We've got an integrator fitting out one customer's building site, and they need a driverless vehicle with a six-axis collaborative arm on it. It drives from station to station along a wall, finds a target with a camera, touches it with a probe, then works from there. About 40 a year. The arm has to be our own design, joints and all, because they want to repair it themselves. Mid-priced: we don't want to waste money, but it has to work on site.

The arm carries 10 kg on an ISO 9409-1-50-4-M6 flange. That flange must get 0.9 m out from one side of the vehicle, pointing down, anywhere between 0.5 and 1.5 m above the floor, and come back to a point within half a millimetre of where it was, measured from the target. The site lift has a 950 mm door, is 2 m deep and takes 400 kg. Corridors are 2.1 m wide and it has to turn round in them. Floors are dry indoor concrete with 1 in 12 ramps, and it should manage 1.2 m/s on the flat.

It runs 3.5 hours on a charge. Their charging gear is 48 V, both a dock it parks over and a plug, and they want to be able to swap a flat battery on site. People walk around it all day, so it has to notice them on every side, and a standard 144 mm pallet lying in its path, and stop. There should be a stop button within reach from either side. And they'll be in the electrics a lot, so those must be reachable with the arm still in place.

# The design

## What the wall asks of the arm

The links are 612 and 572 mm, and the wrist adds 116, so full reach is 1,300 mm. The hardest point is low: flange at 0.5 m, pointing down. With the shoulder at 1,153 mm, the wrist's level axes are 561 mm lower. Stretched straight, the arm spans √(1184² − 561²) + 116 = 1,159 mm from its own axis.

With the flange pointing down, the heaviest case is 10 kg at full reach: 10 × 9.81 × 1.3 = 128 N m at the shoulder. The arm's own weight roughly doubles that, to an estimated 266 N m.

## Where things stand on the vehicle

| Choice | Taken | Rejected |
|---|---|---|
| Arm across the vehicle | 275 off centre, 145 from the side: reaches 1.01 m past it | On the centreline: 1159 − 420 = 739 mm, short of 0.9 m |
| Arm height | Pedestal on a low deck, foot at 1,026 | On a full-height box, 1,250 high: only 0.86 m at the low point |
| Electrics | Upright racks in a tower at each end | Flat under the deck: reached only through side openings about 200 high |
| Drive wheels | At mid-length, turning circle 1.84 m | On the line of one castor pair: 2.76 m |
| Wheel mounting | Sprung swing arms | Rigid: at a ramp's foot they hang 20 mm in the air |
| Joints | Three sizes | The large one everywhere: reducers and motors alone add about 165 N m at the shoulder, over its rating |

This gives a U-shaped body on a 1,200 × 800 base. The price is the other side: the deck's edge lies 695 mm from the arm's axis, and a straight arm would strike it before the flange got down to 0.5 m. In the lift the arm must park lengthwise with its shoulder turned inward; outward, the shoulder would overhang by 120 mm.

## Six joints from three modules

Each joint holds a hollow 100:1 strain wave reducer, a frameless motor, a brake and a driver board. The reducer's crossed roller bearing carries the link.

| Axis | Needs, N m | Reducer, all day | Motor × 100 × 0.8 | Brake slips at |
|---|---|---|---|---|
| Shoulder | 266 | 281 | 312 | 383 |
| Elbow | about 120 | 140 | 152 | 171 |
| Wrists, load 100 mm off the flange | about 25 | 31 | 60 | 62 |

The base axis lifts nothing on a level floor but bears the shoulder's tilting moment, so it shares the large module. Bearing moment ratings are to be confirmed with the supplier. The controller limits the shoulder to 330 N m, which leaves 64 for acceleration at full stretch, so it starts gently there.

The brake is a pin dropping between the teeth of a star on the motor shaft. A rigid star would send the shock through the reducer, so it is clamped between friction linings. At a friction of 0.35 it slips above each joint's working peak and below the reducer's peaks of 433, 204 and 70 N m. A tenth less brings the wrists down to their peak of 56, and 13% more reaches the reducer's, so every clutch has to be shimmed to a measured slip.

The upper arm is a 108 × 3 tube. At 383 N m it sees 383,000 / 25,250 = 15 N/mm², against about 105 beside a weld. Six M10 bolts on a 196 circle hold the pedestal, with 4 × 383 / (6 × 0.196) = 1.3 kN on the worst one. The foot's four M8 on 170 see 2.3 kN; in grade 8.8 they are tightened to about 16.

## Keeping the wheels down without lifting the castors

Castors stand 980 mm apart lengthwise. In the valley of a 1 in 12 ramp, the floor at mid-length lies 490 × sin 2.38° = 20.3 mm below the castors' line. The swing arms allow 27 mm each way.

Each spring gives 10.3 N/mm × 74 mm × 180/280 = 490 N at the wheel. With the weight of drive and wheel that makes about 590 N. At friction 0.6 the tyre passes 35 N m, less than the drive's rated 40, so grip is the limit. Climbing with 364 kg takes 364 × 9.81 × 0.083 = 296 N, and about 75 more for rolling, or 19 N m a wheel. With 20 mm of droop both tyres still hold about 600 N.

Stiffer springs would unload the castors. With the near castors trailed inward, they stand right under the arm's axis. The vehicle without its arm, taken light at 261 kg, then resists (2,560 − 2 × 590) × 0.275 = 380 N m. That covers 266 static and the 330 peak. The brake's 383 is right at the edge. So a steel bar of 800 × 100 × 40, 25.1 kg, is welded onto the body frame 355 mm out on the far side: 25.1 × 9.81 × 0.63 = 155 N m more, 535 in all. With it the vehicle weighs about 354 kg, or 364 with its load.

That holds for a level arm. A straight one that the brake stops as it swings outward past upright also pushes sideways at 1,153 mm: at least 383 / 1.3 × 1.153 = 340 N m more, or 723 against 535. It lasts only a moment, but near upright the controller has to hold a stretched arm's shoulder to 10°/s, 0.23 m/s at the flange, and start it gently, until the tethered test sets its limit. At some 40 kg m² the arm then carries 0.6 J, which lifts the far castors under 1 mm. The model doesn't set this limit yet.

## Power, leads and eyes

A 48 V, 50 Ah pack, less a tenth in reserve, gives 2,160 Wh / 3.5 h = 617 W on average. Logic, lights and sensors take about 160 W. The pack lies in a low drawer at the rear and plugs itself in. Charging contacts face the floor, and each side has a socket.

Power and CAN run from board to board through the joints' hollow centres. The arm bus is held to 20 A, so the joints can't all give full torque at full speed. The camera's cable runs outside. While it is tied on, base and wrists keep within 120° of the dressed position and the shoulder within 90°. The shoulder then leans 99° from upright at most, which cuts the low reach to 604 + 333 + 116 − 151 = 902 mm past the louvres.

Two scanners at opposite corners of a recess about 0.4 m up look for people. One under each end looks out at 130 mm, below a pallet's top. Low objects close beside mid-length stay unseen by that lower pair, and a turn on the spot can sweep into them. Each side needs a low safety sensor of its own; its type and place have to be worked out within the 950 mm door, and it adds cost.

## Pieces and processes at 40 a year

No piece earns a steel mould or a press tool.

| Pieces | Material | Process, and what it asks |
|---|---|---|
| Base and body frames, ballast | S235 | Sawn tube and flat bar, laser-cut sheet, welded; threads and faces that must align are cut afterwards |
| Deck, towers, doors, covers | 5052 | Laser cut and bent, mostly 1.9 sheet |
| Deck side panels | 5052 | Punched, which also forms the louvres |
| Joint housings, elbow | A356 | Sand cast with cored branches; seats milled |
| Arm tubes and ends | 6061 | Sawn and turned, welded, then spigots milled true to each other |
| Foot, pedestal, flanges, end plates | 6061 | Turned, drilled in jigs |
| Rotor shafts | 7075 | Turned, flats milled |
| Swing arms | 6061 | Plasma cut; bores milled in one set-up |
| Joint caps | ASA | Printed rim down, painted |
| Brake stars | C45 | Laser cut, hardened |
| Clutch washers; pressure plates | 304 | Laser cut; turned |
| Seal bands | Rubber | Cut from tube |

Reducers, motors, bearings, wheel drives, castors, battery, scanners and controllers are bought.

## Building it and getting back in

The base frame gets its castors, swing arms and upper scanners. The body frame, with ballast, pedestal and fans, drops on and takes eight M10 bolts from the recess. The bolts pass 14 mm holes under heavy washers, because two weldments never match exactly. Racks, deck and towers follow, then the arm from the foot outward. The deck's side panels go on last.

Every rack faces a door. Each side panel drops 20 mm and comes off after three screws. The battery drawer slides 180 mm to its stops after three screws; with those stops removed it comes out, 37 kg in all, onto a low trolley, 79 mm high, that comes with each delivery.

## Against the brief

| Target | Verdict |
|---|---|
| 10 kg payload | Not shown: an estimated 266 N m at the shoulder against 281, only 5% in hand. The arm has to be weighed, and lightened or given a stronger reducer if it is over |
| ISO flange | Met: four M6 on a 50 circle, 31.5 recess, 6 mm pin |
| 0.9 m out, 0.5 to 1.5 m high | Met without the camera's cable, 1.01 m. With it on, 902 mm at the worst height leaves 2 for tolerances, and 1° short of the shoulder's limit costs 14: the cable's loop must grow, and the limit with it |
| Return within 0.5 mm | To be tested; one encoder count is 0.016 mm at full reach. The probe's sprung tip has no switch, so how the arm feels the target must be settled first |
| 950 mm door, 2 m lift | Met: 852 wide over the louvres, 1,730 long over stop button and handle, arm parked |
| 400 kg | To be weighed: 290 kg budgeted, but adding up the pieces gives about 354 with the ballast, or 364 with a 10 kg load |
| Turn in 2.1 m | Met: 1.84 m, arm parked |
| 1 in 12 ramp | Met by calculation; grip to be tested |
| 1.2 m/s | Met: 150 rpm on 200 mm wheels is 1.57 m/s |
| 3.5 h at 48 V | To be tested on the real duty |
| Dock, plug, battery swap | Provided, but the buyer must be asked whether his dock and plug fit; a trolley for the 37 kg drawer comes with each delivery, but isn't drawn yet |
| People and pallets | Not met low down beside mid-length until the sides have their sensors; the rest to be tested |
| Stop buttons | Met: one 230 mm in from each side, a third on the front door |
| Electrics reachable | Met: through both doors, arm in place |
| Own repairs to the arm | Boards and brake coils come out under a screwed cap. Stators and rotors are glued in, so spares must include housing and shaft; a repair is to be tried |
| Mid price | Not costed: needs quotes, and a target from the buyer |

The first thing to test is a power cut with the loaded arm moving at full reach and the vehicle tethered, since the far castors may lift for a moment. It is done with the arm level and then swinging outward past upright, from low speed upward, and sets the shoulder's limit there.

The model that follows has no side sensors yet, and they hold up its release.

design.py (build123d, millimetres) builds the pieces and their assembly, and ends with product, the parts list, where each made piece names the folder of its shop programs. Its other words: bodies: what moves as one, the first standing still; joins: how the copies of a body hold; joints: a tree, each at 0 in the pose drawn; stops: copies that meet at the end of a range; loops: pins that close a linkage; couples: gears, screws, belts and cables; rolls: how it runs on the floor; springs: their two ends; cables: drawn only; order: each copy with the way it comes from, and how far; show: about six seconds of the product at work; along: threaded on before the wire is fixed; yearly: how many are made in a year; spec: the ratings, loads, sizes and flows of such a product; drives: what moves each axis; tools: tool points with their payload. Part 1 of 5:

FILE: design.py
"""Mobile manipulator: a two-wheel base with four castors, a U-shaped equipment body and a six-axis 10 kg collaborative arm."""

import math
from collections import defaultdict
from dataclasses import dataclass
from functools import cache
from typing import NamedTuple

from build123d import *


# ---------------------------------------------------------------- stock and threads
COVER = 1.9  # aluminium covers, thin steel
PLATE = 3.04  # steel pans, rims and trays
SHIELD = 4.76  # battery guard
SILL = HANGER = 6.35
PAD = 12.7
SLAB = 19.05
LIGHT_TUBE, BODY_TUBE, BODY_WALL = 25.4, 38.1, 2
BASE_TUBE, BASE_WALL = 50.8, 3
PITCH = {3: 0.5, 4: 0.7, 5: 0.8, 6: 1, 8: 1.25, 10: 1.5}
CLEAR = {3: 3.4, 4: 4.5, 5: 5.5, 6: 6.6, 8: 9, 10: 11}
HEAD = {3: 5.5, 4: 7, 5: 8.5, 6: 10, 8: 13, 10: 16}  # ISO 4762
KEY, SMALL_KEY = {3: 2.5, 4: 3, 5: 4, 6: 5, 8: 6, 10: 8}, {3: 2, 4: 2.5, 5: 3}
CLINCH = {4: (5.4, 7.9), 5: (6.4, 8.7)}  # self-clinching nuts: shank, body
LARGE_WASHER = {4: (4.3, 12, 1.6), 5: (5.3, 15, 2), 10: (10.5, 25, 4)}  # DIN 7349: thick enough to bridge a wide hole
WIDE, WELD_GAP = {4: 6.5, 5: 7.5, 10: 14}, 2  # where two weldments meet: the holes under large washers, and the gap between their covers
LEAD = 0.5  # lead-in chamfer of bores and spigots
SLIP, SOCKET_SLIP = 0.04, 0.1  # play of a pilot, and of a spigot in a milled casting, taken off the shaft
GRIP, FLOAT = 0.01, 0.02  # interference of a thin bearing's fixed ring; play of a ring that floats
TUBE_GRIP, RING_GRIP = 0.04, 0.03  # interference of the cable tube in its flange, and of the encoder ring, which a puller takes off
BOND = 0.06  # glue line on a diameter
SLOT_PLAY = 1  # a dowel that only clocks a piece stands in a slot, so much longer than wide

# ---------------------------------------------------------------- arm
SHOULDER_HEIGHT = 127.3
UPPER_ARM = 612
FOREARM = 572.3
WRIST_OFFSET = 163.9
WRIST = 115.7
FLANGE_REACH = 92.2
UPPER_ARM_OFFSET = 176
FOREARM_OFFSET = WRIST_OFFSET - WRIST
FULL_SPAN, ELBOW_SPAN = 360, 165  # each way; the elbow's module turns further, but there the wrist meets the upper arm
DRESSED = {"base": 120, "shoulder": 90, "wrist 1": 120, "wrist 2": 120, "wrist 3": 120}  # the safety board's limits each way from the pose, while the camera's cable is tied on
BASE_TURN, SHOULDER_LEAN, FOREARM_DROP, TOOL_TURN = -3.5, 9, 19.5, 229

GAP, COLLAR = 1, 2  # between a housing's mouth and the next link: running gap, output flange's collar
STEP = GAP + COLLAR
BAND_T, BAND_WALL = 1.5, 2.2  # depth of a band's seat; its wall, so that its bore is under size
SKIRT = 4.5  # the output flange reaches this far into the housing's mouth
CORD, CORD_GROOVE, CORD_ROOM = 2, 2.5, 2.55  # O-ring, its groove's width, groove floor to bore
SLIDE_RING = (2.4, 0.8)  # PTFE, pressed into the bore by the O-ring: width, thickness
KEY_PIN, KEY_PLAY = (6, 12), 0.02  # a spigot's radial dowel, which clocks it and bears torque in a slot of the socket
CAP_WALL, CAP_SLOPE, CAP_EDGE, CAP_CROWN = 2.5, 15, 6, 2
CAP_BEAD, CAP_LAND = (1, 3), 0.8  # the bead round a cap's rim: how far it stands out, its height; how much of it lands on the casting
CAP_LIP, CAP_PLAY = (1.5, 3), 0.2  # the lip that takes a knock into the housing's register: wall, depth; its play a side
CAP_SEAL, CAP_SEAL_ROOM = 1.5, 1.1  # foam between bead and lip, and the groove that it is squeezed into
CAP_BOSS, CAP_SINK, CAP_FLOOR = 11, 8, 3
CAP_BUSH, CAP_BUSH_PLAY = (3.2, 4.5, 7, 0.5), 1  # it bears the screw's pull and floats in the boss: bore, body, flange, its thickness
END_PLATE = 4  # flange of the motor's end plate
STAR_T, LINING_T, CLUTCH_WASHER_T, PRESSURE_T, DISC_T = 1.21, 0.5, 0.91, 2.2, 0.5
HUB_PILOT, HUB_BRIM, DISC_PLAY = 1.5, 2.5, 0.02  # the pressure plate enters the rotor shaft, overhangs the linings, and centres the code disc
STUB_STEP, STUB_FLAT = 1.5, 1  # the rotor shaft's shoulder under the clutch, and the flats that drive its washers
STAR_TEETH, STAR_TOOTH, STAR_REACH, STAR_PLAY = 4, (9, 5), 5, 0.3  # a tooth's width at root and tip, and how far it passes the code disc
WAVE_HIGH, WAVES = 2.1, 4  # the clutch's spring at its working height, where it bears about 900 MPa
BRAKE_PIN, BRAKE_PLUNGER, BRAKE_STROKE, BRAKE_D, BRAKE_H = 5, (6.5, 10), 2.2, 14, 22
BRAKE_FOOT, BRAKE_GUIDE = (9, 28, 5.6), 2.3  # the solenoid's foot: reach beyond the pin, width, height; the pin's guide ends this high, 0.5 over the star
BRAKE_SCREWS, BRAKE_DOWEL, BRAKE_DOWEL_AT = (4.4, 21), (3, 8), 6  # beyond the pin, apart; the dowel takes the star's blow
BOARD_T, BOARD_POST, POST_AF, POST_WAY = 2, 15, 5.5, 9  # the last is the room for a standoff's socket
BOARD_DOWEL, BOARD_DOWEL_IN, BOARD_DOWELS_AT = (3, 22), 5, (160, -42)  # they locate the board, and so both encoder heads, on the end plate
RING_T, RING_W, READER_T = 2.5, 6, 2
BUS_LEADS, WRIST_LEADS = (2.6, 4.1), (2.4, 2.6)  # 2.5 mm2 from an XT60 plug, 1.5 mm2 from an XT30: diameter, height over the board
LEAD_HOLE, LEAD_AT = 5.5, -120  # motor leads through the end plate: diameter, angle
LEAD_BUSH = (5, 18, 5)  # bore, length, depth in the end plate


class Socket(NamedTuple):
    """The mouth of a link, which takes a spigot and a ring of countersunk screws under a rubber band."""

    name: str
    od: float
    bore: float
    depth: float
    screws: int
    m: int
    length: int


class Reducer(NamedTuple):
    """Hollow strain wave unit, 100:1, with its own crossed roller bearing."""

    name: str
    od: float
    flange: float
    pcd: float
    m: int
    body: float
    depth: float
    rise: float
    length: float
    bore: float
    shaft: float
    out_d: float
    out_pcd: float
    out_m: int
    in_d: float
    in_pcd: float
    in_m: int
    grams: tuple


class Motor(NamedTuple):
    """Frameless motor kit; its stack length and winding are ordered to suit the joint."""

    name: str
    od: float
    stack: float
    winding: float
    gap_d: float
    bore: float
    rim: float
    slots: int
    grams: tuple


@dataclass(frozen=True)
class Module:
    """One size of joint. Its z runs from the housing's mouth to the cap, its x along the branch."""

    name: str
    od: float
    wall: float
    length: float
    axis: float  # mouth to the branch's axis
    branch: float  # joint's axis to the branch's mouth
    cap_low: float  # the cap's depth over the branch
    socket: Socket
    reducer: Reducer
    motor: Motor
    bearing: tuple  # bore, outside, width
    tube: tuple  # cable tube: outside, wall
    steady: tuple  # its bearing in the rotor shaft: bore, outside, width
    web: float  # output flange under its screws
    screws: tuple  # lengths at the reducer's flange, output and input
    post_pcd: float
    posts: int
    cap_post: int
    brake_at: float
    clutch: int  # newtons on the brake star's two linings; at 0.35 the joints slip at 383, 171 and 62 N m, between their peak and the reducer's
    wave: tuple  # the spring's strip: width, thickness
    motor_plug: float  # from the axis
    motor_pins: float  # their pitch
    rated: float  # the lesser of the reducer's all-day torque and the motor's x 100 x 0.8
    peak: float  # as the controller limits it
    speed: float

    seat = property(lambda j: j.reducer.rise - STEP)
    lip = property(lambda j: j.reducer.od + 0.2)
    bulkhead = property(lambda j: j.seat + 2 * j.reducer.m + 7)
    body_end = property(lambda j: j.seat + j.reducer.depth + 1)
    input_end = property(lambda j: j.reducer.length - STEP - 1)
    stator = property(lambda j: j.input_end + 1.5)
    disc = property(lambda j: j.input_end + j.screws[2] - 4 - DISC_T)
    shaft_end = property(lambda j: j.disc - PRESSURE_T)
    star = property(lambda j: j.shaft_end - LINING_T - STAR_T)
    stub = property(lambda j: j.star - LINING_T - WAVE_HIGH - 2 * CLUTCH_WASHER_T)
    stub_r = property(lambda j: j.bearing[0] / 2 - STUB_STEP)
    clutch_r = property(lambda j: j.disc_r - HUB_BRIM)
    steady_seat = property(lambda j: j.shaft_end - HUB_PILOT - j.steady[2])
    disc_bore = property(lambda j: j.reducer.in_pcd + HEAD[j.reducer.in_m] + 1)
    race = property(lambda j: j.stub - 0.5 - j.bearing[2])
    plate = property(lambda j: j.disc + DISC_T - 5)
    plate_low = property(lambda j: j.plate - 1 - j.bearing[2])
    ring_bore = property(lambda j: j.steady[0] - 1)
    sleeve = property(lambda j: j.plate - END_PLATE)
    sleeve_d = property(lambda j: j.post_pcd + 6 if j.posts == 3 else j.post_pcd + 8)
    board = property(lambda j: j.plate + BOARD_POST)
    cap_seat = property(lambda j: j.board + BOARD_T + j.cap_post + CAP_FLOOR)
    ring = property(lambda j: j.board - READER_T - 0.5 - RING_T)
    disc_r = property(lambda j: round((j.reducer.in_pcd + HEAD[j.reducer.in_m]) / 2 + 7.5))
    pin_r = property(lambda j: j.disc_r + 3.3)
    lead_r = property(lambda j: j.motor.od / 2 - 3.5)
    rim = property(lambda j: j.length - j.cap_low - j.od / 2 * math.tan(math.radians(CAP_SLOPE)))  # the cap's seam on the axis
    register = property(lambda j: max(j.od - 2 * j.wall + 2, j.post_pcd + POST_WAY))
    register_floor = property(lambda j: max(j.sleeve, math.floor(2 * j.rim + j.cap_low - j.length - CAP_LIP[1])))


LARGE = Module(
    "Large", 152, 4.5, 168, 79, 94, 9, Socket("Large", 150, 136, 14, 8, 5, 16),
    Reducer("hollow-shaft strain wave reducer, high-torque size 32, ratio 100, 281 N m mean, peak 433 N m, bore 36", 147, 11, 132, 5, 115, 32.5, 25, 65.5, 36, 44, 97, 72, 5, 54, 45, 4, (3060, 900, 400)),
    Motor("frameless torque motor 100 x 25, bore 62, 3.9 N m, peak 10.9 N m, 48 V, 2200 rpm winding", 100, 25, 6, 75, 62, 2.5, 24, (750, 270)),
    (55, 72, 9), (31.75, 2.5), (30, 37, 4), 10, (20, 16, 55), 116, 4, 30, 90, 190, (5, 0.6), 25.5, 7.49, 281, 330, 120)
MEDIUM = Module(
    "Medium", 120, 4.5, 132, 62, 76, 8.5, Socket("Medium", 118, 106, 12, 8, 4, 12),
    Reducer("hollow-shaft strain wave reducer, high-torque size 25, ratio 100, 140 N m mean, peak 204 N m, bore 29", 115, 9, 102, 4, 90, 27.5, 21, 55.5, 29, 35, 76, 57, 4, 42, 35.5, 3, (1428, 420, 200)),
    Motor("frameless torque motor 85 x 18, bore 51, 1.9 N m, peak 5.3 N m, 48 V, 3300 rpm winding", 85, 18, 5.5, 63, 51, 2.2, 18, (396, 156)),
    (45, 58, 7), (22.225, 2.5), (20, 27, 4), 11, (16, 16, 45), 92, 4, 15, 90, 105, (4, 0.45), 22.5, 5, 140, 150, 180)
SMALL = Module(
    "Small", 90, 4, 112, 52, WRIST - 52 - STEP, 12, Socket("Small", 88, 76, 12, 6, 4, 12),
    Reducer("hollow-shaft strain wave reducer, high-torque size 17, ratio 100, 31 N m, peak 70 N m, bore 19", 84, 7, 74, 3, 64, 28.5, 20, 56.5, 19, 24, 54, 40, 3, 32, 26, 3, (680, 200, 120)),
    Motor("frameless torque motor 70 x 10, bore 40, 0.75 N m, peak 2.1 N m, 48 V, 3500 rpm", 70, 10, 5, 51, 40, 2, 18, (192, 72)),
    (35, 47, 7), (17.462, 2.6), (15, 21, 4), 8.5, (12, 12, 35), 76, 3, 8, 120, 48, (3, 0.3), 15.2, 3.5, 31, 56, 180)
REDUCER_SCREWS, INPUT_SCREWS, RATIO = 12, 6, 100
BLEND = 2.5  # between a housing and its branch

FOOT_D, FOOT_T, FOOT_PCD = 190, 10, 170
FOOT_H = SHOULDER_HEIGHT - LARGE.axis - STEP
FOOT_GLAND = (21, 80)  # height, angle
UPPER_TUBE, FORE_TUBE, TUBE_WALL = 107.95, 82.55, 3
TUBE_NECK, TUBE_PILOT = 22, 10  # the neck keeps the weld 25 from the joint's seat
SHOULDER_COLLAR, TUBE_COLLAR = 8, 3
UPPER_SPAN = UPPER_ARM - LARGE.branch - MEDIUM.branch  # from seat to seat
UPPER_TUBE_L = UPPER_SPAN - SHOULDER_COLLAR - TUBE_COLLAR - 2 * TUBE_NECK
ELBOW_AXIS = UPPER_ARM_OFFSET - MEDIUM.axis - STEP - FOREARM_OFFSET
ELBOW_BRANCH, ELBOW_ROOT, ELBOW_WALL = 85, 108, 4.5
FORE_SPAN = FOREARM - ELBOW_BRANCH - SMALL.branch
FORE_TUBE_L = FORE_SPAN - 2 * TUBE_COLLAR - 2 * TUBE_NECK
FLANGE_L = FLANGE_REACH - SMALL.axis - STEP
FLANGE_D, FLANGE_PCD, FLANGE_RECESS, FLANGE_BOSS = 63, 50, 31.5, 6.5  # ISO 9409-1-50-4-M6
FLANGE_ROOM, FLANGE_SOCKET = (68, 24), 18.5

TOOL_T, TOOL_PILOT, TOOL_ARM = 20, 4, (84, 14.5, 26)
CAMERA_X, CAMERA_W, CAMERA_TOP, CAMERA_L, LENS = 70, 29, 5, 64, (46, 48)
BRACKET_T, BRACKET_L, BRACKET_SCREWS = 19.05, 125, (-8, 24)
STEM, STEM_WALL, POINTER = 12.7, 3, 94  # the pointer's length from the bracket to its tip
PROBE_BORE, STEM_IN = 12.8, 30  # the stem is bonded into the bracket
TIP_M, TIP_L, TIP_OUT, TIP_PIN, TIP_STROKE = 8, 22, 9, 3.5, 3  # a spring plunger, which gives when it meets the target
STEM_L = STEM_IN + POINTER - TIP_OUT - TIP_STROKE

# ---------------------------------------------------------------- body
BODY_L, BODY_W, CORNER, INNER_CORNER = 1680, 840, 55, 18
TOWER_L, TOWER_TOP, DECK_TOP, FLOOR_TOP = 268, 1250, 882, 583  # heights
TOWER_X = BODY_L / 2 - TOWER_L
TOWER_H = TOWER_TOP - FLOOR_TOP - COVER
PANEL_W, TONGUE_W, TONGUE_X = 756, 740, 605
DECK_LOW, NOTCH_TOP, NOTCH_SLANT = 589, 610, 0.55
NOTCH_X = (524, 612)  # where the black frame shows between deck and tower
BAND_LOW, TRIM_LOW, SKIRT_LOW, RIM_LOW = 560, 535, 485, 533
RIM_IN = COVER + 0.5
RIM_L, RIM_W, RIM_R = BODY_L - 2 * RIM_IN, BODY_W - 2 * RIM_IN, CORNER - RIM_IN
RAIL_Y = RIM_W / 2 - PLATE - BODY_TUBE / 2
RAIL_L = 1560
CROSS_L = 2 * RAIL_Y - BODY_TUBE
FRAME_TOP = FLOOR_TOP - PLATE
FRAME_LOW = FRAME_TOP - BODY_TUBE
CROSS_X, PORTAL_X, PORTAL_Y, MOUNT_Y = (130, 340), 590, 330, 330
FLOOR_X = PORTAL_X - BODY_TUBE / 2
ARM_Y, ARM_Z = -275, 1026
ARM_PLATE, ARM_PLATE_T, ARM_POST_Y = (300, 236), 18, 85  # the plate is faced after welding
ARM_PLATE_TOP = DECK_TOP - 3
BALLAST, BALLAST_Y = (800, 100, 40), 355  # 25 kg on the far side, so that the arm's brake can't tip the vehicle when the arm is level
PEDESTAL_D, PEDESTAL_BORE, PEDESTAL_PCD, PEDESTAL_SEAM, PEDESTAL_WAY = 220, 170, 196, 978, 130
PEDESTAL_SOCKET = (22, -5)  # height over the seam, angle
PEDESTAL_PINS = (45, 165)  # angles of the dowels under the column; the first is repeated under the head
DECK_SOCKET = (-125, 100)
BEARER_Y, BEARER_TAPE, BEARER_ROOM = 130, (1100, 19, 1.5), 1  # two tubes under the deck, their foam, and the gap that it is squeezed to
DECK_SIDE_PITCH, DECK_SIDE_Z = 320, 632  # three screws over the rib of each side panel
DECK_STRIP, DECK_STRIP_Z, RIM_STAGGER = (900, 50), 617, 30  # the tape between panel and rim; the rim's seams lie beside the middle screws
DECK_SEAM, DECK_SEAM_GAP, PANEL_DROP = 846, 0.3, 20  # a hairline under the deck's round edge: each side panel drops and comes off, and opens the middle bay
CLIP_W, CLIP_LAP, CLIP_HOLD, CLIP_LEAD = 120, 17, 10, (9, 15)  # a clip's welded part, the part behind the other sheet, its lead-in: length, angle
DECK_CLIPS, PANEL_CLIPS, PANEL_MID = (-335, 0, 335), (-500, -170, 170, 500), (DECK_LOW + DECK_SEAM) / 2
DECK_END, DECK_SCREWS = TOWER_X - WELD_GAP, (-250, 0, 250)
PORTAL_TOP = DECK_TOP - COVER
RIM_RAISED = 640
MOUNT_PAD, TAP_WAY = 60, 16  # the tap runs out in a hole of the cross tube, which also vents it
LOUVRE, LOUVRE_X, LOUVRE_Z = (125, 14, 6), (258, 400), (752, 774, 796)  # length, width, height
RIB, RIB_Z = (1030, 4, 2.5), 618  # it ends short of the notches
VENT_D, VENT_PITCH, VENT_COUNT, VENT_Z = 10, (15, 13), (40, 3), 1217
DOOR_W, DOOR_TOP, DOOR_DEEP, DOOR_GAP, DOOR_PIVOT = 544, 1183, 24, 3, 12
THRUST_WASHER, LINTEL_GAP = 1, 1.5  # under and over a door
PIVOT_SHOULDER = (5, 6)  # diameter, length
DOOR_LOW = FLOOR_TOP + SILL + THRUST_WASHER
DOOR_H = DOOR_TOP - DOOR_LOW
DOOR_MID = (DOOR_TOP + DOOR_LOW) / 2
DOOR_SWING, DOOR_PAD, DOOR_PAD_ROOM = 100, 3, 2  # foam on the keeper, and the gap that it is squeezed to
PIVOT_AT = (BODY_L / 2 - DOOR_PIVOT, DOOR_W / 2 - DOOR_PIVOT)
STAY_W, STAY_PINS = 20, ((826, 140), (802, 20))  # on the door and on the lintel
STAY_BUSH, STAY_PLAY = (10, 16, 2), 0.3  # body, flange, its thickness
STAY_DROP = 3, 3 + COVER + LINTEL_GAP  # the stay's underside below the door's flange, and below the lintel
STAY_WASHER = (10.2, 16, 5)  # rubber, squeezed by a tenth: it holds the door against about 10 N at its handle
LINTEL, KEEPER = (48, 620), (28, 20, 60)  # keeper: leg on the shell, leg behind the door, height
HANDLE, CAM_L, ANTENNA_L = (15, 80, 8), 78, 235
SCREEN, SCREEN_Z, SCREEN_STUDS, SCREEN_RECESS = (250, 200), 1032, (220, 236), 8
BEZEL, BEZEL_WINDOW = (268, 216), (246, 186)
LOCK_AT, DOOR_STOP_AT, TOP_STOP_AT, ANTENNA_AT = (-190, 890), (165, 1051), (745, -190), (742, 315)
BUTTON_HOLE, LOCK_HOLE, GLAND_HOLE = 22.3, 19.2, 12.2
SILL_X, SILL_IN = 645, (805, 350)
SILL_SCREWS = [(x, side * y) for x, y in ((680, 362), (770, 362), (818, 130)) for side in (1, -1)]
GEAR_SCREWS = [(x, y) for x in (645, 770) for y in (-235, 235)]
SKIRT_STUDS, SKIRT_STUD_Z = (-300, -100, 100, 300), 547
FAN, FAN_T, FAN_PITCH, FAN_BORE, FAN_Z = 120, 25, 105, 115.6, 220
GRILLE_ROWS, GRILLE_SLOT, GRILLE_BAR, FAN_GUARD_T = 11, 7, 3, 1
BULKHEAD, BULKHEAD_WAY, BULKHEAD_WAY_AT = (816, 296), (56, 130), (278, 77)
DUCT = (1000, 40, 1.5)  # length, side, wall
RACK_X, RACK_FOOT, RACK_W, RACK_H, RACK_WINDOW, RACK_TIES = PORTAL_X + BODY_TUBE / 2, 178, 510, 630, 126, (-235, 0, 235)
RACK_FLANGE, RACK_BEND = 30, 4

# ---------------------------------------------------------------- base
BASE_L, BASE_W, BASE_R = 1200, 800, 60
BASE_TOP = FRAME_LOW - SLAB
HOOD_LOW, PAN_TOP, APRON_LOW, LIGHT_Z = 465, 381, 312, 366
HOOD_X, HOOD_SLANT = 250, 22  # seam between the grey and the black covers
FASCIA_TAB = (90, 8)  # in the middle of its lower edge
TOP_PAN_DEEP, PAN_DEEP, TOP_OPENING, PAN_OPENING = 48, 56, (860, 440), (600, 380)
HOOD_SCREW_Z, APRON_SCREW_Z = 490, 338
HOOD_SCREWS, FASCIA_SCREWS, GUARD_SCREWS, END_SCREWS = (330, 500), (180,), (60, 200), (-200, 200)
LIGHT, LIGHT_GAP, SONAR_X, SONAR_PITCH = (24, 10), (464, 527), 495, 38
CORE, CORE_CUT, CORE_WAY = (1000, 580), 150, 30
SCANNER_AT, SCANNER, SCANNER_EARS = (515, -315), (100, 100, 80), ((-58, -40), (40, 58))
LOW_SCANNER_X, LOW_SCANNER_Y, SHELF_TOP = 728, (0, -225), 75  # a second scanner under each end looks out 130 above the floor, low enough for a pallet; the rear one stands beside the drawer
SHELF_X, SHELF_W, SHELF_R, SHELF_BACK, SHELF_WAY_Z = (650, 794), 164, 34, 200, 103  # its bracket, with the height of its back and of the leads' way
BUMPER_IN, BUMPER_H, BUMPER_CHEEK = 4, 35, (12, 37)  # inside the shelf's edge; up to the window; the cheeks' top and foot, which leave a field of 240 degrees
VISOR_Z, VISOR_SCREWS, STRUT = SHELF_TOP + SCANNER[2] + 3, (55, 184), 31.75
SHIELD_W, SHIELD_Z, SHIELD_SCREWS = 264, (95, 350), (-52, 0, 52)  # the battery's guard
HAND_HOLE, HAND_HOLE_Z = (110, 32), 270
DRIVER_WAY = 24  # access hole for a socket driver
GUARD_L, GUARD_RETURN, GUARD_LOW, GUARD_TOP = 530, 55, 130, 351
GUARD_BUTTONS = ((10, 275), (90, 275))
CHARGE_SOCKET_AT, CHARGE_CAP, CHARGE_THREAD = (-215, 252), (76, 14), (40, 40)  # cap and thread: diameter, length
CHASSIS_TOP = PAN_TOP - PLATE
CHASSIS_LOW = CHASSIS_TOP - BASE_TUBE
CASTOR_X, CASTOR_Y, END_RAIL_L, SIDE_RAIL_Y, BATTERY_RAIL_X = 490, 330, 715, 240, -160
CASTOR_D, CASTOR_W, CASTOR_H, CASTOR_TRAIL = 200, 50, 235, 55
CASTOR_PLATE, CASTOR_BOLTS, CASTOR_T, CASTOR_HUB, CASTOR_RACE, CASTOR_AXLE = (140, 110), (105, 80), 4, 59, (86, 14), 12
WHEEL_D, WHEEL_W, TRACK = 200, 50, 600
SWING_T, SWING_PIVOT, SWING_STOP, SWING_SPRING, SWING = 25.4, (280, -30), (210, -30), (100, 55), 5.5  # 27 of travel each way, for a ramp of 1 in 12
SWING_HUB, SWING_EYE = 55, 25  # metal round the axle, and round a pin
PIVOT_D, BUSH = 16, (18, 12, 24, 1)  # bush: outside, length, flange, its thickness
SWING_FORK = SWING_T + 2 * BUSH[3] + 0.2
# The pins' shoulder screw, ISO 7379: its shoulder ends 0.3 inside the fork, so that the nut clamps the cheeks on the pin
SHOULDER_SCREW_D = 10  # shoulder diameter, h8
SHOULDER_SCREW_L = 40  # shoulder length, +0.25 / 0
SHOULDER_SCREW_M = 8  # thread, major diameter
SHOULDER_SCREW_PITCH = 1.25  # thread pitch
SHOULDER_SCREW_B = 13  # thread length below the shoulder, neck included
SHOULDER_SCREW_NECK = 6.25  # neck diameter between thread and shoulder
SHOULDER_SCREW_NECKW = 2.8  # neck length, without thread
SHOULDER_SCREW_RELIEF = 2  # grinding relief under the head, where the shoulder doesn't guide
SHOULDER_SCREW_HEAD = 16  # head diameter
SHOULDER_SCREW_K = 7  # head height
SHOULDER_SCREW_HEX = 5  # hexagon socket, across flats
SHOULDER_SCREW_SOCKET = 4.2  # socket depth
SWING_STOP_HOLE = round(PIVOT_D + 2 * (SWING_PIVOT[0] - SWING_STOP[0]) * math.sin(math.radians(SWING)), 1)
DRIVE_PILOT, DRIVE_PCD, DRIVE_SHAFT = 70, 96, 25
DRIVE_HUB = TRACK / 2 - WHEEL_W / 2 - SIDE_RAIL_Y + SWING_T / 2
SPRING_D, SPRING_WIRE, SPRING_COILS, SPRING_FREE, SEAT_T, SEAT_H = 56, 6, 10, 230, 8, 16
RIVET_NUT = (9, 12, 16)  # hole, countersunk head, length: it lies flush, and the spring's seat bears on the rail
SPRING_L = CHASSIS_LOW - WHEEL_D / 2 - SWING_SPRING[1] - 2 * SEAT_T
BATTERY, BATTERY_X, TRAY_LOW, TRAY_W, TRAY_L, TRAY_EAR = (400, 230, 195), -360, 105, 244, 450, 27  # a drawer
BATTERY_FEET, TRAY_X = (340, 160), (TRAY_L - BASE_L) / 2
LEDGE_X, LEDGE_W, LEDGE_WALL, LEDGE_PLAY = (-585, -140), 25.4, 3, 1  # the channels that the tray's ears slide in
DRAWER_STOP, DRAWER_TRAVEL, DRAWER_SLOT = (-560, 140), 180, 8  # a screw in each channel stops the drawer while its weight is still inside them
DRAWER_PLUG, DRAWER_PLUG_Z, DRAWER_NOSE, DRAWER_FLOAT = (104, 38, 18), 258, (90, 24, 12), 3  # the pack plugs itself in: its shroud, the socket's nose and how far that enters
SOCKET_PLATE, SOCKET_PLATE_LOW, SOCKET_SCREWS, SOCKET_FLANGE, SOCKET_DEEP = (150, 138), 36, 124, (140, 44, 4), 24
LEDGE_Y = (TRAY_W + PLATE) / 2 + TRAY_EAR + LEDGE_PLAY + LEDGE_WALL
TRAY_H = CHASSIS_LOW - LEDGE_W + LEDGE_WALL + PLATE - TRAY_LOW
SKID_L, SKID_Y = 410, 107  # deeper than the charge contacts; they pass over a low trolley
CHARGE_BLOCK, CHARGE_EAR = (60, 130, 18), 8
BUTT_GAP = 0.25  # each side of the seam between two halves


class Plug(NamedTuple):
    """A round panel socket and the cable plug that screws onto it."""

    panel: float  # the socket's thread
    thread: float  # its length
    coupling: float  # the plug's thread
    d: float
    length: float  # over the panel
    boot: float = 0  # of an angled plug, from the axis


ARM_PLUG, CAMERA_PLUG = Plug(20, 12, 17, 21, 38, 32), Plug(16, 10, 12, 15, 42)
PLUG_SEAT, PLUG_GRIP = 4, 9  # the socket's hexagon, and its thread for the plug


class Unit(NamedTuple):
    """Bought electrics in a case with two mounting ears."""

    bought: str
    size: tuple
    plugs: int
    grams: int
    finish: str


UNITS = {
    "Wheel driver": Unit("servo drive 48 V, 20 A, peak 60 A, CANopen, safe torque off, encoder output, 24 V input for logic and brake, brake release input", (150, 95, 45), 8, 650, "black paint"),
    "Isolator": Unit("two-pole battery isolator 48 V with an 80 A main fuse and a 10 A branch fuse", (120, 90, 60), 5, 700, "grey plastic"),
    "Fuse box": Unit("fuse block 58 V with return bar, four ways: 25, 25, 20 and 10 A", (90, 70, 45), 6, 250, "black plastic"),
    "Logic fuse box": Unit("fuse block 32 V with return bar, five ways: 5, 5, 5, 5 and 1 A", (60, 60, 50), 6, 120, "black plastic"),
    "Precharge relay": Unit("precharge relay 60 V with a 22 ohm 50 W resistor, coil 24 V", (60, 50, 35), 3, 150, "aluminium"),
    "Base controller": Unit("vehicle controller with inertial unit, 24 V 15 W, CAN, Ethernet, light outputs", (220, 95, 40), 12, 700, "aluminium"),
    "Arm controller": Unit("robot arm controller, DC input 48 V 20 A and 24 V for its logic, with safety board and brake dump", (458, 165, 150), 5, 4300, "light grey paint"),
    "Computer": Unit("fanless industrial computer 24 V 60 W", (220, 160, 60), 4, 2600, "dark grey paint"),
    "Router": Unit("industrial WLAN router and eight-port switch 24 V 8 W", (200, 80, 30), 10, 500, "blue paint"),
    "PoE injector": Unit("gigabit PoE injector with step-up converter, 24 V in, 48 V 15.4 W out, IEEE 802.3af", (60, 50, 35), 3, 150, "black paint"),
    "Safety controller": Unit("safety controller 24 V, 12 dual inputs, 2 encoder inputs, 6 safe outputs, Ethernet", (220, 95, 90), 17, 700, "yellow plastic"),
    "Converter": Unit("DC converter 48 V to 24 V, 350 W, 14.6 A", (200, 95, 40), 3, 900, "aluminium"),
    "Contactor": Unit("DC contactor 80 V 100 A, coil 24 V, with mirror contact", (70, 60, 70), 5, 450, "black plastic"),
    "Shunt regulator": Unit("shunt regulator 56 V, 300 W", (110, 70, 40), 1, 500, "aluminium"),
}
EAR, EAR_T, PLUG, PLUG_PITCH = 6, 2, (14, 12), 18
RACKS = {  # every unit faces a door: name, across, height
    "Front rack": [("Computer", -125, 382), ("Converter", 130, 350), ("Safety controller", -125, 574), ("Router", 130, 540), ("Logic fuse box", 204, 250), ("PoE injector", -204, 250)],
    "Rear rack": [("Contactor", 113, 250), ("Contactor", -113, 250), ("Precharge relay", -204, 250), ("Logic fuse box", 204, 250),
                  ("Wheel driver", 160, 390), ("Isolator", 0, 390), ("Wheel driver", -160, 390),
                  ("Shunt regulator", -180, 545), ("Fuse box", -55, 545), ("Base controller", 125, 545)]}

UP, DOWN = (Align.CENTER, Align.CENTER, Align.MIN), (Align.CENTER, Align.CENTER, Align.MAX)
FLIP, HALF_TURN = Rot(180, 0, 0), Rot(0, 0, 180)
X, Y, Z = Vector(1, 0, 0), Vector(0, 1, 0), Vector(0, 0, 1)


# ================================================================ features that many pieces share
class Bore(NamedTuple):
    """A drilled hole. Its place has z pointing out of the material."""

    place: Location
    d: float
    depth: float
    pitch: float = 0
    blind: bool = False
    sink: float = 0
    reamed: bool = False


def frame(origin, z, x=None):
    return Location(Plane(origin=origin, x_dir=x, z_dir=z))


def polar(r, angle):
    return r * math.cos(math.radians(angle)), r * math.sin(math.radians(angle))


def circle_of(pcd, count, z=0, start=0, turn=Location()):
    return [Rot(0, 0, start + 360 * k / count) * Pos(pcd / 2, 0, z) * turn for k in range(count)]


def radial(d, angle, z):
    return Rot(0, 0, angle) * Pos(d / 2, 0, z) * Rot(0, 90, 0)


def drilled(places, d, depth, **more):
    return [Bore(place, d, depth, **more) for place in places]


def tapped(places, m, depth, blind=True, pitch=None):
    return [Bore(place, m, depth, pitch or PITCH[m], blind) for place in places]


def clinched(places, m, thickness=PLATE):
    """Holes for self-clinching nuts, which sit on the far side of the sheet."""
    return drilled(places, CLINCH[m][0], thickness)


def cut_holes(holes):
    """Cuts holes into the part being built: threads at their major diameter, the tap drill 3 pitches further."""
    tools = []
    for h in holes:
        r, core = h.d / 2, (h.d - h.pitch) / 2
        mouth = [(h.sink / 2, 0.5), (h.sink / 2, 0), (r, r - h.sink / 2)] if h.sink else [(r, 0.5)]
        floor = [(core, -h.depth), (core, -h.depth - 3 * h.pitch), (0, -h.depth - 3 * h.pitch - 0.6 * core)] if h.pitch and h.blind else [(0, -h.depth - 0.6 * r * h.blind)]
        outline = Wire.make_polygon([(x, 0, z) for x, z in [(0, 0.5), *mouth, (r, -h.depth), *floor]])
        tools.append(h.place * Solid.revolve(Face(outline), 360, Axis.Z))
    add(tools, mode=Mode.SUBTRACT)


def turned(profile, holes=()):
    """A round piece from its half section (radius, z), with its drilled holes."""
    with BuildPart() as piece:
        with BuildSketch(Plane.XZ):
            Polygon(*profile, align=None)
        revolve(axis=Axis.Z)
        if holes:
            cut_holes(holes)
    return piece.part


def with_slot(blank, hole):
    """Draws a dowel's hole out into a slot along the x of its place, which points at the dowel or pilot that locates the piece."""
    with BuildPart() as piece:
        add(blank)
        with BuildSketch(Plane(hole.place)):
            SlotOverall(hole.d + SLOT_PLAY, hole.d)
        extrude(amount=-hole.depth, mode=Mode.SUBTRACT)
    return piece.part


def ring_profile(od, bore, low, high):
    return [(bore / 2, low), (od / 2, low), (od / 2, high), (bore / 2, high)]


def round_tube(od, wall, length):
    return turned(ring_profile(od, od - 2 * wall, 0, length))


def square_tube(side, wall, length, holes=()):
    """Along z from 0."""
    with BuildPart() as tube:
        with BuildSketch():
            RectangleRounded(side, side, 1.5 * wall)
            RectangleRounded(side - 2 * wall, side - 2 * wall, 0.5 * wall, mode=Mode.SUBTRACT)
        extrude(amount=length)
        if holes:
            cut_holes(holes)
    return tube.part


def flat(outline, thickness, holes=()):
    with BuildPart() as plate:
        extrude(outline, amount=thickness, dir=Z)
        if holes:
            cut_holes(holes)
    return plate.part


def wrap(length, width, radius, thickness, leg_end, holes=()):
    """The +x end of a rounded hoop, bent from a strip; leg_end is the edge (x, z) of its legs from bottom to top."""
    top = leg_end[-1][1]
    with BuildPart() as strip:
        with BuildSketch():
            RectangleRounded(length, width, radius)
            RectangleRounded(length - 2 * thickness, width - 2 * thickness, radius - thickness, mode=Mode.SUBTRACT)
        extrude(amount=max(z for x, z in leg_end))
        with BuildSketch(Plane.XZ):
            Polygon((length, 0), (length, top), *reversed(leg_end), align=None)
        extrude(amount=width, both=True, mode=Mode.INTERSECT)
        if holes:
            cut_holes(holes)
    return strip.part


def folded(line, thickness, width, radius=None):
    """A strip folded along a centre line (x, y), width along z from 0; the inside radius is one thickness unless given."""
    with BuildPart() as strip:
        with BuildLine() as centre:
            FilletPolyline(*line, radius=(radius or thickness) + thickness / 2)
        with BuildSketch(Plane(origin=line[0], x_dir=Z, z_dir=Vector(line[1]) - Vector(line[0]))):
            Rectangle(width, thickness, align=(Align.MIN, Align.CENTER))
        sweep(path=centre.line)
    return strip.part


def tray(length, width, depths, t, corner, radius=None):
    """A sheet with its outer face on z = 0 and four flanges bent down, at +x, +y, -x and -y; they stop short of the corners by corner."""
    bend = t + (radius or t)
    with BuildPart() as sheet:
        with BuildSketch():
            face = Rectangle(length - 2 * bend, width - 2 * bend)
            if corner > 2 * bend:
                fillet(face.vertices(), corner - bend - t)
        extrude(amount=-t)
        for depth, (turn, out, run) in zip(depths, ((0, length, width), (90, width, length), (180, length, width), (270, width, length))):
            with BuildSketch(Plane(Rot(0, 0, turn) * Pos(out / 2 - bend, 0, -bend) * Rot(90, 0, 0))):
                Circle(bend)
                Circle(bend - t, mode=Mode.SUBTRACT)
                Rectangle(bend, bend, align=Align.MIN, mode=Mode.INTERSECT)
                with Locations((bend - t, 0)):
                    Rectangle(t, depth - bend, align=(Align.MIN, Align.MAX))
            extrude(amount=run / 2 - corner, both=True)
    return sheet.part


def on_top(points, z):
    return [Pos(x, y, z) for x, y in points]


def grid(dx, dy, z=0):
    return [Pos(a * dx / 2, b * dy / 2, z) for a in (1, -1) for b in (1, -1)]


def on_sides(width, xs, z):
    return [frame((x, side * width / 2, z), side * Y) for x in xs for side in (1, -1)]


def on_end(x, ys, z):
    return [frame((x, y, z), X) for y in ys]


def both_ends(places):
    return [*places, *(HALF_TURN * place for place in places)]


# ================================================================ arm: links and their sockets
def socket_screws(s):
    """Where the countersunk screws sit in a socket whose mouth is z = 0 and whose depth is -z."""
    return [radial(s.od - 2 * BAND_T, 360 * (k + 0.5) / s.screws, -s.depth / 2) for k in range(s.screws)]


def socket_holes(s, mouth=Location()):
    return drilled([mouth * p for p in socket_screws(s)], CLEAR[s.m], (s.od - s.bore) / 2, sink=2.24 * s.m + 0.6)


def key_pin(s):
    """The outer end of a spigot's dowel, just under the band."""
    return radial(s.od - 2 * BAND_T - 1, 0, -s.depth / 2)


def key_slot(s):
    """Width and depth."""
    return KEY_PIN[0] + KEY_PLAY, (s.depth + KEY_PIN[0]) / 2 + 0.5


def spigot_holes(s, mouth=Location(), blind=True):
    wall = (s.od - s.bore + SOCKET_SLIP) / 2 - BAND_T
    key = drilled([mouth * key_pin(s) * Pos(0, 0, 0.5 - wall)], KEY_PIN[0], KEY_PIN[1] - wall + 1.5 if blind else 11, blind=blind, reamed=True)
    return tapped([mouth * p * Pos(0, 0, -wall) for p in socket_screws(s)], s.m, s.length - wall + 1.5 if blind else 11, blind) + key


def key_slot_cut(s):
    with BuildPart() as slot, Locations(((s.od + s.bore) / 4, 0)):
        Box((s.od - s.bore) / 2 + 1, *key_slot(s), align=DOWN)
    return slot.part


def turned_socket(s, profile, holes):
    with BuildPart() as piece:
        add(turned(profile, holes))
        add(key_slot_cut(s), mode=Mode.SUBTRACT)
    return piece.part


def socket_profile(s):
    """A socket's wall from the foot of its band, round the mouth, to the end of its bore."""
    seat = s.od / 2 - BAND_T
    return [(s.od / 2, -s.depth), (seat, -s.depth), (seat, 0), (s.bore / 2 + LEAD, 0), (s.bore / 2, -LEAD), (s.bore / 2, -s.depth - 1)]


def socket_cuts(s):
    """What is machined from a cast socket: the band's seat, the bore and the dowel's slot."""
    wall = socket_profile(s)
    return [turned([(s.od / 2 + 1, -s.depth), *wall[1:3], (s.od / 2 + 1, 0)]), turned([(0, 0), *wall[3:], (0, -s.depth - 1)]), key_slot_cut(s)]


def band(s):
    """Drawn as cut; it is stretched over the collar and hugs the groove behind it."""
    return round_tube(s.od, BAND_WALL, s.depth)


def branch_mouth(j):
    return Pos(j.branch, 0, j.axis) * Rot(0, 90, 0)


def cap_seam(j):
    return Plane(Pos(0, 0, j.rim) * Rot(0, -CAP_SLOPE, 0))


def housing_skin(j, stock=0):
    """Barrel and branch, cut off at the cap's sloping seam."""
    with BuildPart() as skin:
        with Locations((0, 0, -stock)):
            Cylinder(j.od / 2, j.length + 20, rotation=(0, 0, 180), align=UP)
        with Locations(branch_mouth(j) * Pos(0, 0, stock)):
            Cylinder(j.socket.od / 2, j.branch + stock, align=DOWN)
        fillet([e for e in skin.edges() if e.geom_type not in (GeomType.CIRCLE, GeomType.LINE)], BLEND)
        split(bisect_by=cap_seam(j).offset(stock), keep=Keep.BOTTOM)
    return skin.part


def housing_bores(j, stock=0, past=1):
    """Half section of the stepped bore: reducer's flange and body, windings, stator, and the cap's register."""
    r, m, room = j.reducer, j.motor, j.od / 2 - j.wall
    neck = m.od / 2 - m.rim + 1
    front = [(0, -past), (j.lip / 2 - stock, -past), (j.lip / 2 - stock, j.seat - stock), (r.body / 2 - stock, j.seat - stock)]
    if stock:
        least = min(neck, r.body / 2) - stock
        middle = [(r.body / 2 - stock, j.body_end - stock), (least, j.body_end - stock), (least, j.sleeve + stock)]
    else:
        middle = [(r.body / 2, j.body_end), (neck, j.body_end), (neck, j.stator), (m.od / 2, j.stator), (m.od / 2, j.sleeve)]
    register = [(j.register / 2, j.register_floor), (j.register / 2, j.length + past)]
    if j.sleeve_d / 2 < room:  # the stator's sleeve stands free inside the barrel
        rear = [(j.sleeve_d / 2, j.sleeve + stock), (j.sleeve_d / 2, j.bulkhead), (room, j.bulkhead), *([(room, j.length + past)] if stock else [(room, j.register_floor), *register])]
    else:
        rear = [(room - stock, j.sleeve + stock), (room - stock, j.length + past)] if stock else register
    return list(dict.fromkeys([*front, *middle, *rear, (0, j.length + past)]))


def cored_socket(s, wall, stock, past):
    """Half section of the hollow behind a cast socket, out to its mouth; stock is left in the bore."""
    room = s.od / 2 - wall
    return [(room, -s.depth - 4), (s.bore / 2 - stock, 3 * stock / (room - s.bore / 2) - s.depth - 1), (s.bore / 2 - stock, past), (0, past)]


def branch_room(j, stock=0, past=0):
    """The cored hollow of the branch: it runs round the stator's sleeve into the room under the cap."""
    room = j.socket.od / 2 - j.wall
    sleeve = min(j.sleeve_d / 2, j.od / 2 - j.wall - 0.5)
    with BuildPart() as hollow:
        with Locations(branch_mouth(j)):
            add(turned([(0, -j.branch), (room, -j.branch), *cored_socket(j.socket, j.wall, stock, past)]))
        add(turned([(0, -1), (j.od / 2, -1), (j.od / 2, j.bulkhead + 2), (sleeve - 0.01, j.bulkhead + 2), (sleeve - 0.01, j.sleeve + 2 * stock), (0, j.sleeve + 2 * stock)]).rotate(Axis.Z, 180), mode=Mode.SUBTRACT)
    return hollow.part


def post_places(j, z):
    return circle_of(j.post_pcd, j.posts, z, 180 / j.posts)


def reducer_screws(j, z):
    return circle_of(j.reducer.pcd, REDUCER_SCREWS, z, 0, FLIP)


def housing_holes(j):
    """In the reducer's seat, in the sleeve's end, and round the branch."""
    return (tapped(reducer_screws(j, j.seat), j.reducer.m, j.screws[0] - j.reducer.flange + 1.5),
            tapped(post_places(j, j.sleeve), 3, 7.5), socket_holes(j.socket, branch_mouth(j)))


def housing(j):
    with BuildPart() as casting:
        add(housing_skin(j))
        add(turned(housing_bores(j)).rotate(Axis.Z, 180), mode=Mode.SUBTRACT)
        add(branch_room(j), mode=Mode.SUBTRACT)
        with Locations(branch_mouth(j)):
            add(socket_cuts(j.socket), mode=Mode.SUBTRACT)
        for d, z, way in ((j.lip, 0, 1), (j.reducer.body, j.seat, 1), (j.motor.od, j.sleeve, -1)):  # lead-ins
            add(turned([(0, z), (d / 2 + LEAD, z), (d / 2, z + way * LEAD), (0, z + way * LEAD)]), mode=Mode.SUBTRACT)
        cut_holes(sum(housing_holes(j), []))
    return casting.part


ELBOW_MOUTHS = FLIP, Pos(ELBOW_BRANCH, 0, ELBOW_AXIS) * Rot(0, 90, 0)


def elbow_form(wall=0, stock=0, past=0):
    """The forearm's root: a domed barrel and a tapered branch. With wall: the hollow inside it."""
    r, tip, taper = MEDIUM.socket.od / 2 - wall, SMALL.socket.od / 2 - wall, SMALL.socket.depth + 4
    ends = [cored_socket(s, wall, stock, past) if wall else [(s.od / 2, stock), (0, stock)] for s in (MEDIUM.socket, SMALL.socket)]
    with BuildPart() as form:
        with BuildSketch(Plane.XZ.rotated((0, 0, 180))):
            with BuildLine():
                Polyline((r, ELBOW_AXIS), *[(x, -z) for x, z in ends[0]], (0, ELBOW_AXIS + r))
                RadiusArc((0, ELBOW_AXIS + r), (r, ELBOW_AXIS), r)
            make_face()
        revolve(axis=Axis.Z)
        with Locations(ELBOW_MOUTHS[1]):
            add(turned(list(dict.fromkeys([(0, -ELBOW_BRANCH), (ELBOW_ROOT / 2 - wall, -ELBOW_BRANCH), (tip, -taper), *ends[1]]))))
    return form.part


def elbow_holes():
    return socket_holes(MEDIUM.socket, ELBOW_MOUTHS[0]) + socket_holes(SMALL.socket, ELBOW_MOUTHS[1])


def make_elbow_casting():
    with BuildPart() as casting:
        add(elbow_form())
        add(elbow_form(ELBOW_WALL), mode=Mode.SUBTRACT)
        for mouth, s in zip(ELBOW_MOUTHS, (MEDIUM.socket, SMALL.socket)):
            with Locations(mouth):
                add(socket_cuts(s), mode=Mode.SUBTRACT)
        cut_holes(elbow_holes())
    return casting.part


def cap_dome(j, r, wall=0):
    top = j.length - wall
    with BuildPart() as dome:
        with BuildSketch(Plane.XZ) as section:
            with BuildLine():
                Polyline((0, top), (0, j.axis), (r, j.axis), (r, top - CAP_CROWN))
                TangentArc((0, top), (r, top - CAP_CROWN), tangent=(1, 0))
            make_face()
            fillet(section.vertices().group_by(Axis.X)[-1].sort_by(Axis.Y)[-1], CAP_EDGE - wall)
        revolve(axis=Axis.Z)
    return dome.part


def seam_ring(j, outer, inner, low, high, edge=0):
    """An upright ring between two planes that lie along the cap's seam. Its outer edge is broken by edge: above if positive, else below."""
    with BuildPart() as ring:
        add(round_tube(2 * outer, outer - inner, j.length + 10))
        split(bisect_by=cap_seam(j).offset(low), keep=Keep.TOP)
        split(bisect_by=cap_seam(j).offset(high), keep=Keep.BOTTOM)
        if edge:
            end = ring.faces().filter_by(GeomType.PLANE).sort_by(Axis.Z)[-1 if edge > 0 else 0]
            chamfer(end.outer_wire().edges(), abs(edge))
    return ring.part


def cap(j):
    """A crowned shell, deepest away from the branch. Its bead lands on the housing and its lip enters the register; a sunk boss lies over each standoff."""
    r, lip = j.od / 2, j.register / 2 - CAP_PLAY
    inside, floor = lip - CAP_LIP[0], j.cap_seat - CAP_FLOOR
    with BuildPart() as shell:
        add(cap_dome(j, r))
        split(bisect_by=cap_seam(j).offset(CAP_SEAL_ROOM), keep=Keep.TOP)
        add(seam_ring(j, r + CAP_BEAD[0], r - CAP_LAND, 0, CAP_BEAD[1], 0.8 * CAP_BEAD[0]))
        add(seam_ring(j, lip, inside - 1, -CAP_LIP[1], CAP_BEAD[1], -LEAD))
        with BuildPart(mode=Mode.SUBTRACT):
            add(cap_dome(j, inside, CAP_WALL))
            with Locations(*post_places(j, floor)):
                Cylinder(CAP_BOSS / 2, j.length, align=UP, mode=Mode.SUBTRACT)
                Box(POST_WAY, CAP_SINK, floor - j.axis, align=DOWN)  # room for the standoffs
        with Locations(*post_places(j, j.cap_seat)):
            Cylinder(CAP_SINK / 2, j.length, align=UP, mode=Mode.SUBTRACT)
            Hole((CAP_BUSH[1] + CAP_BUSH_PLAY) / 2, CAP_FLOOR + 1)
        split(bisect_by=Plane.XY.offset(j.register_floor + 0.5), keep=Keep.TOP)
    return shell.part


@cache
def make_cap_seal(j):
    return seam_ring(j, j.od / 2 - CAP_LAND - 0.1, j.register / 2, 0, CAP_SEAL)


@cache
def make_cap_bush():
    bore, body, flange, thick = CAP_BUSH
    return turned([(bore / 2, -CAP_FLOOR), (body / 2, -CAP_FLOOR), (body / 2, 0), (flange / 2, 0), (flange / 2, thick), (bore / 2, thick)])


def tube_end_profile(s, tube, collar, stock=0):
    """Spigot, collar, neck, and the pilot that backs the butt weld. stock is left on spigot and seat until the link is welded."""
    spigot, pilot, weld = (s.bore - SOCKET_SLIP) / 2, tube / 2 - TUBE_WALL - 0.1, collar + TUBE_NECK
    bore, wide, end = spigot - 10, pilot - 3, weld + TUBE_PILOT
    rim = [(s.od / 2, 3), (tube / 2 + 3, collar)] if collar > TUBE_COLLAR else [(s.od / 2, collar - LEAD), (s.od / 2 - LEAD, collar)]
    inside = [(wide, end), (wide, 0), (bore, -3)] if wide < bore else [(wide, end), (wide, collar + 3), (bore, 0)]
    return [(bore, -s.depth), (spigot - LEAD, -s.depth), (spigot + stock, LEAD + stock - s.depth), (spigot + stock, -stock), (s.od / 2, -stock), *rim, (tube / 2, collar), (tube / 2, weld),
            (pilot, weld), (pilot, end - 1), (pilot - 1, end), *inside]


TUBE_ENDS = {"shoulder": (LARGE.socket, UPPER_TUBE, SHOULDER_COLLAR), "elbow": (MEDIUM.socket, UPPER_TUBE, TUBE_COLLAR), "forearm": (SMALL.socket, FORE_TUBE, TUBE_COLLAR)}


def tube_end(which):
    return turned(tube_end_profile(*TUBE_ENDS[which]), spigot_holes(TUBE_ENDS[which][0], blind=False))


def make_shoulder_tube_end():
    return tube_end("shoulder")


def make_elbow_tube_end():
    return tube_end("elbow")


@cache
def make_forearm_tube_end():
    return tube_end("forearm")


def make_upper_arm_tube():
    return round_tube(UPPER_TUBE, TUBE_WALL, UPPER_TUBE_L)


def make_forearm_tube():
    return round_tube(FORE_TUBE, TUBE_WALL, FORE_TUBE_L)


def foot_profile():
    s, low = LARGE.socket, -FOOT_H
    return [(s.bore / 2, low + 4), (s.bore / 2 + 1, low + 3), (s.bore / 2 + 1, low), (FOOT_D / 2 - LEAD, low), (FOOT_D / 2, low + LEAD), (FOOT_D / 2, low + FOOT_T - 1), (FOOT_D / 2 - 1, low + FOOT_T), (s.od / 2, low + FOOT_T), *socket_profile(s)[:-1]]


def foot_bolts(z):
    return circle_of(FOOT_PCD, 4, z, 45)


def foot_pins(z):
    return circle_of(FOOT_PCD, 2, z, 0)

FOOT_GLAND_AT = radial(LARGE.socket.od, FOOT_GLAND[1], FOOT_GLAND[0] - FOOT_H)
FOOT_PIN_HOLE, FOOT_SLOT = drilled(foot_pins(FOOT_T - FOOT_H), 8, FOOT_T, reamed=True)


def foot_holes():
    return drilled(foot_bolts(FOOT_T - FOOT_H), 8.5, FOOT_T) + [FOOT_PIN_HOLE, FOOT_SLOT] + socket_holes(LARGE.socket) + tapped([FOOT_GLAND_AT], 12, 8.5, False, 1.5)


def make_foot():
    return with_slot(turned_socket(LARGE.socket, foot_profile(), foot_holes()), FOOT_SLOT)


def tool_flange_profile():
    s, face, (room, deep) = SMALL.socket, -FLANGE_L, FLANGE_ROOM
    return [(0, face + 6), (FLANGE_RECESS / 2, face + 6), (FLANGE_RECESS / 2, face + LEAD), (FLANGE_RECESS / 2 + LEAD, face), (FLANGE_D / 2 - LEAD, face), (FLANGE_D / 2, face + LEAD),
            (FLANGE_D / 2, face + FLANGE_BOSS), (s.od / 2 - 4, face + FLANGE_BOSS), (s.od / 2, face + FLANGE_BOSS + 4), *socket_profile(s), (room / 2, -s.depth - 1), (room / 2, -deep), (0, -deep)]


FLANGE_SOCKET_AT = radial(SMALL.socket.od, 60, -FLANGE_SOCKET)


def tool_flange_holes():
    face, thick = -FLANGE_L, FLANGE_L - FLANGE_ROOM[1]
    return (tapped(circle_of(FLANGE_PCD, 4, face, 45, FLIP), 6, thick, False) + drilled(circle_of(FLANGE_PCD, 1, face, 180, FLIP), 6, 7, blind=True, reamed=True)
            + socket_holes(SMALL.socket) + tapped([FLANGE_SOCKET_AT], 8, 11, False, 1))


def make_tool_flange():
    return turned_socket(SMALL.socket, tool_flange_profile(), tool_flange_holes())


# ================================================================ arm: inside a joint
def output_screws(j, z):
    return circle_of(j.reducer.out_pcd, REDUCER_SCREWS, z, 0, FLIP)


def output_flange_profile(j):
    r, s = j.reducer, j.socket
    spigot, skirt, groove, end = (s.bore - SOCKET_SLIP) / 2, j.lip / 2 - 0.2, j.lip / 2 - CORD_ROOM, -STEP - s.depth
    dish, hole = r.out_pcd / 2 + HEAD[r.out_m] / 2 + 2, j.steady[0] / 2
    return [(hole, -STEP - j.web), (dish, -STEP - j.web), (dish + 2, end), (spigot - LEAD, end), (spigot, end + LEAD), (spigot, -STEP), (s.od / 2, -STEP), (s.od / 2, -GAP), (skirt, -GAP),
            (skirt, 1), (groove, 1), (groove, 1 + CORD_GROOVE), (skirt, 1 + CORD_GROOVE), (skirt, SKIRT), (skirt - 5, SKIRT), (skirt - 5, -LEAD),
            (r.out_d / 2 + LEAD, -LEAD), (r.out_d / 2 + SLIP / 2, -2 * LEAD), (r.out_d / 2 + SLIP / 2, -STEP), (r.shaft / 2 + 1, -STEP), (r.shaft / 2 + 1, -STEP - 1.5), (hole, -STEP - 1.5)]


def output_flange_holes(j):
    return drilled(output_screws(j, -STEP - j.web), CLEAR[j.reducer.out_m], j.web) + spigot_holes(j.socket, Pos(0, 0, -STEP))


def output_flange(j):
    return turned(output_flange_profile(j), output_flange_holes(j))


def cable_tube_length(j):
    return j.ring + RING_T + STEP + j.web


def cable_tube_profile(j):
    """Pressed into the output flange up to a shoulder. Its far end floats in a bearing, and a second shoulder sets the encoder ring's gap."""
    r, bore, low, top = j.tube[0] / 2, j.tube[0] / 2 - j.tube[1], -STEP - j.web, j.ring + RING_T
    foot, journal, seat, neck = (j.steady[0] + TUBE_GRIP) / 2, (j.steady[0] - FLOAT) / 2, (j.ring_bore + RING_GRIP) / 2, j.steady_seat - 1.5
    return [(bore, low), (foot - LEAD, low), (foot, low + 1), (foot, -STEP - 1.5), (r, -STEP - 1.5), (r, neck), (journal, neck), (journal, j.ring), (seat, j.ring),
            (seat, top - 0.3), (seat - 0.3, top), (bore, top)]


def cable_tube(j):
    return turned(cable_tube_profile(j))


def input_screws(j, z):
    return circle_of(j.reducer.in_pcd, INPUT_SCREWS, z)


def rotor_shaft_profile(j):
    r, m, seat, low = j.reducer, j.motor, (j.bearing[0] + GRIP) / 2, j.input_end - 4
    hub, pilot, steady, floor = (m.bore - BOND) / 2, (r.in_d + SLIP) / 2, (j.steady[1] - GRIP) / 2, j.steady_seat
    bore = j.steady[1] / 2 - 1
    return [(bore, j.input_end), (pilot, j.input_end), (pilot, low + LEAD), (pilot + LEAD, low), (m.bore / 2 + 2, low), (m.bore / 2 + 2, j.stator - 2), (hub, j.stator - 2),
            (hub, j.race - 2), (seat + 1.2, j.race - 1), (seat + 1.2, j.race), (seat, j.race), (seat, j.stub - 0.3), (seat - 0.3, j.stub), (j.stub_r, j.stub),
            (j.stub_r, j.shaft_end - 0.3), (j.stub_r - 0.3, j.shaft_end), (steady + 0.3, j.shaft_end), (steady, j.shaft_end - 0.3), (steady, floor), (bore, floor)]


def rotor_shaft_holes(j):
    return drilled(input_screws(j, j.shaft_end), CLEAR[j.reducer.in_m], j.shaft_end - j.input_end)


def rotor_shaft(j):
    with BuildPart() as shaft:
        add(turned(rotor_shaft_profile(j), rotor_shaft_holes(j)))
        with Locations(*circle_of(2 * j.stub_r, 2, j.stub, 90)):
            Box(2 * STUB_FLAT, 2 * j.stub_r, j.shaft_end - j.stub, align=UP, mode=Mode.SUBTRACT)
    return shaft.part


def brake_place(j):
    """On the end plate, under the pin; x points away from the axis."""
    return Rot(0, 0, j.brake_at) * Pos(j.pin_r, 0, j.plate)


def brake_screws(z):
    return on_top([(BRAKE_SCREWS[0], side * BRAKE_SCREWS[1] / 2) for side in (1, -1)], z)


def board_dowels(j, z):
    return on_top([polar(j.lead_r, angle) for angle in BOARD_DOWELS_AT], z)


def end_plate_profile(j):
    """The reducer locates the rotor, so the rear bearing's outer ring floats in a plain bore."""
    rim, pilot, boss, seat = j.sleeve_d / 2 - 0.5, (j.motor.od - SOCKET_SLIP) / 2, j.motor.gap_d / 2 + 0.5, (j.bearing[1] + FLOAT) / 2
    return [(seat + LEAD, j.race), (boss, j.race), (boss, j.plate_low), (pilot - LEAD, j.plate_low), (pilot, j.plate_low + LEAD), (pilot, j.sleeve), (rim, j.sleeve), (rim, j.plate),
            (seat, j.plate), (seat, j.race + LEAD)]


def end_plate_holes(j):
    thick = j.plate - j.plate_low
    dowels = drilled([brake_place(j) * Pos(BRAKE_DOWEL_AT, 0), *board_dowels(j, j.plate)], BOARD_DOWEL[0], BOARD_DOWEL_IN + 0.5, blind=True, reamed=True)
    return (drilled(post_places(j, j.plate), 3.2, END_PLATE) + tapped([brake_place(j) * p for p in brake_screws(0)], 3, thick, False) + dowels
            + drilled(circle_of(2 * j.lead_r, 1, j.plate, LEAD_AT), LEAD_HOLE, thick))


def end_plate(j):
    return turned(end_plate_profile(j), end_plate_holes(j))


def brake_star(j):
    """The brake's pin drops between two of its teeth. A wave spring clamps it between two linings, so that it slips and spares the reducer.

    The motor stops the joint first; only a power cut drops the pin at speed. The light star then strikes with 0.3 J and 2 kN at most, 1.1 under the pin's guide: 180 MPa in the pin.
    """
    root, tip, (wide, narrow) = j.clutch_r + 0.5, j.disc_r + STAR_REACH, STAR_TOOTH
    with BuildPart() as star:
        with BuildSketch() as outline:
            Circle(root)
            with PolarLocations(0, STAR_TEETH, j.brake_at + 180 / STAR_TEETH):
                Polygon((root - 1, -wide / 2), (tip, -narrow / 2), (tip, narrow / 2), (root - 1, wide / 2), align=None)
            fillet(outline.edges().filter_by(GeomType.LINE).vertices().filter_by(lambda v: Vector(v).length < root + 0.01), 1.5)
            Circle(tip, mode=Mode.INTERSECT)
            Circle(j.stub_r + STAR_PLAY / 2, mode=Mode.SUBTRACT)
        extrude(amount=STAR_T)
    return star.part


def clutch_washer(j):
    """One on each side of the wave spring; the shaft's flats turn them."""
    with BuildSketch() as bore:
        Circle(j.stub_r + STAR_PLAY / 2)
        Rectangle(2 * j.clutch_r, 2 * (j.stub_r - STUB_FLAT) + STAR_PLAY, mode=Mode.INTERSECT)
    with BuildPart() as washer:
        with BuildSketch():
            Circle(j.clutch_r)
            add(bore.sketch, mode=Mode.SUBTRACT)
        extrude(amount=CLUTCH_WASHER_T)
    return washer.part
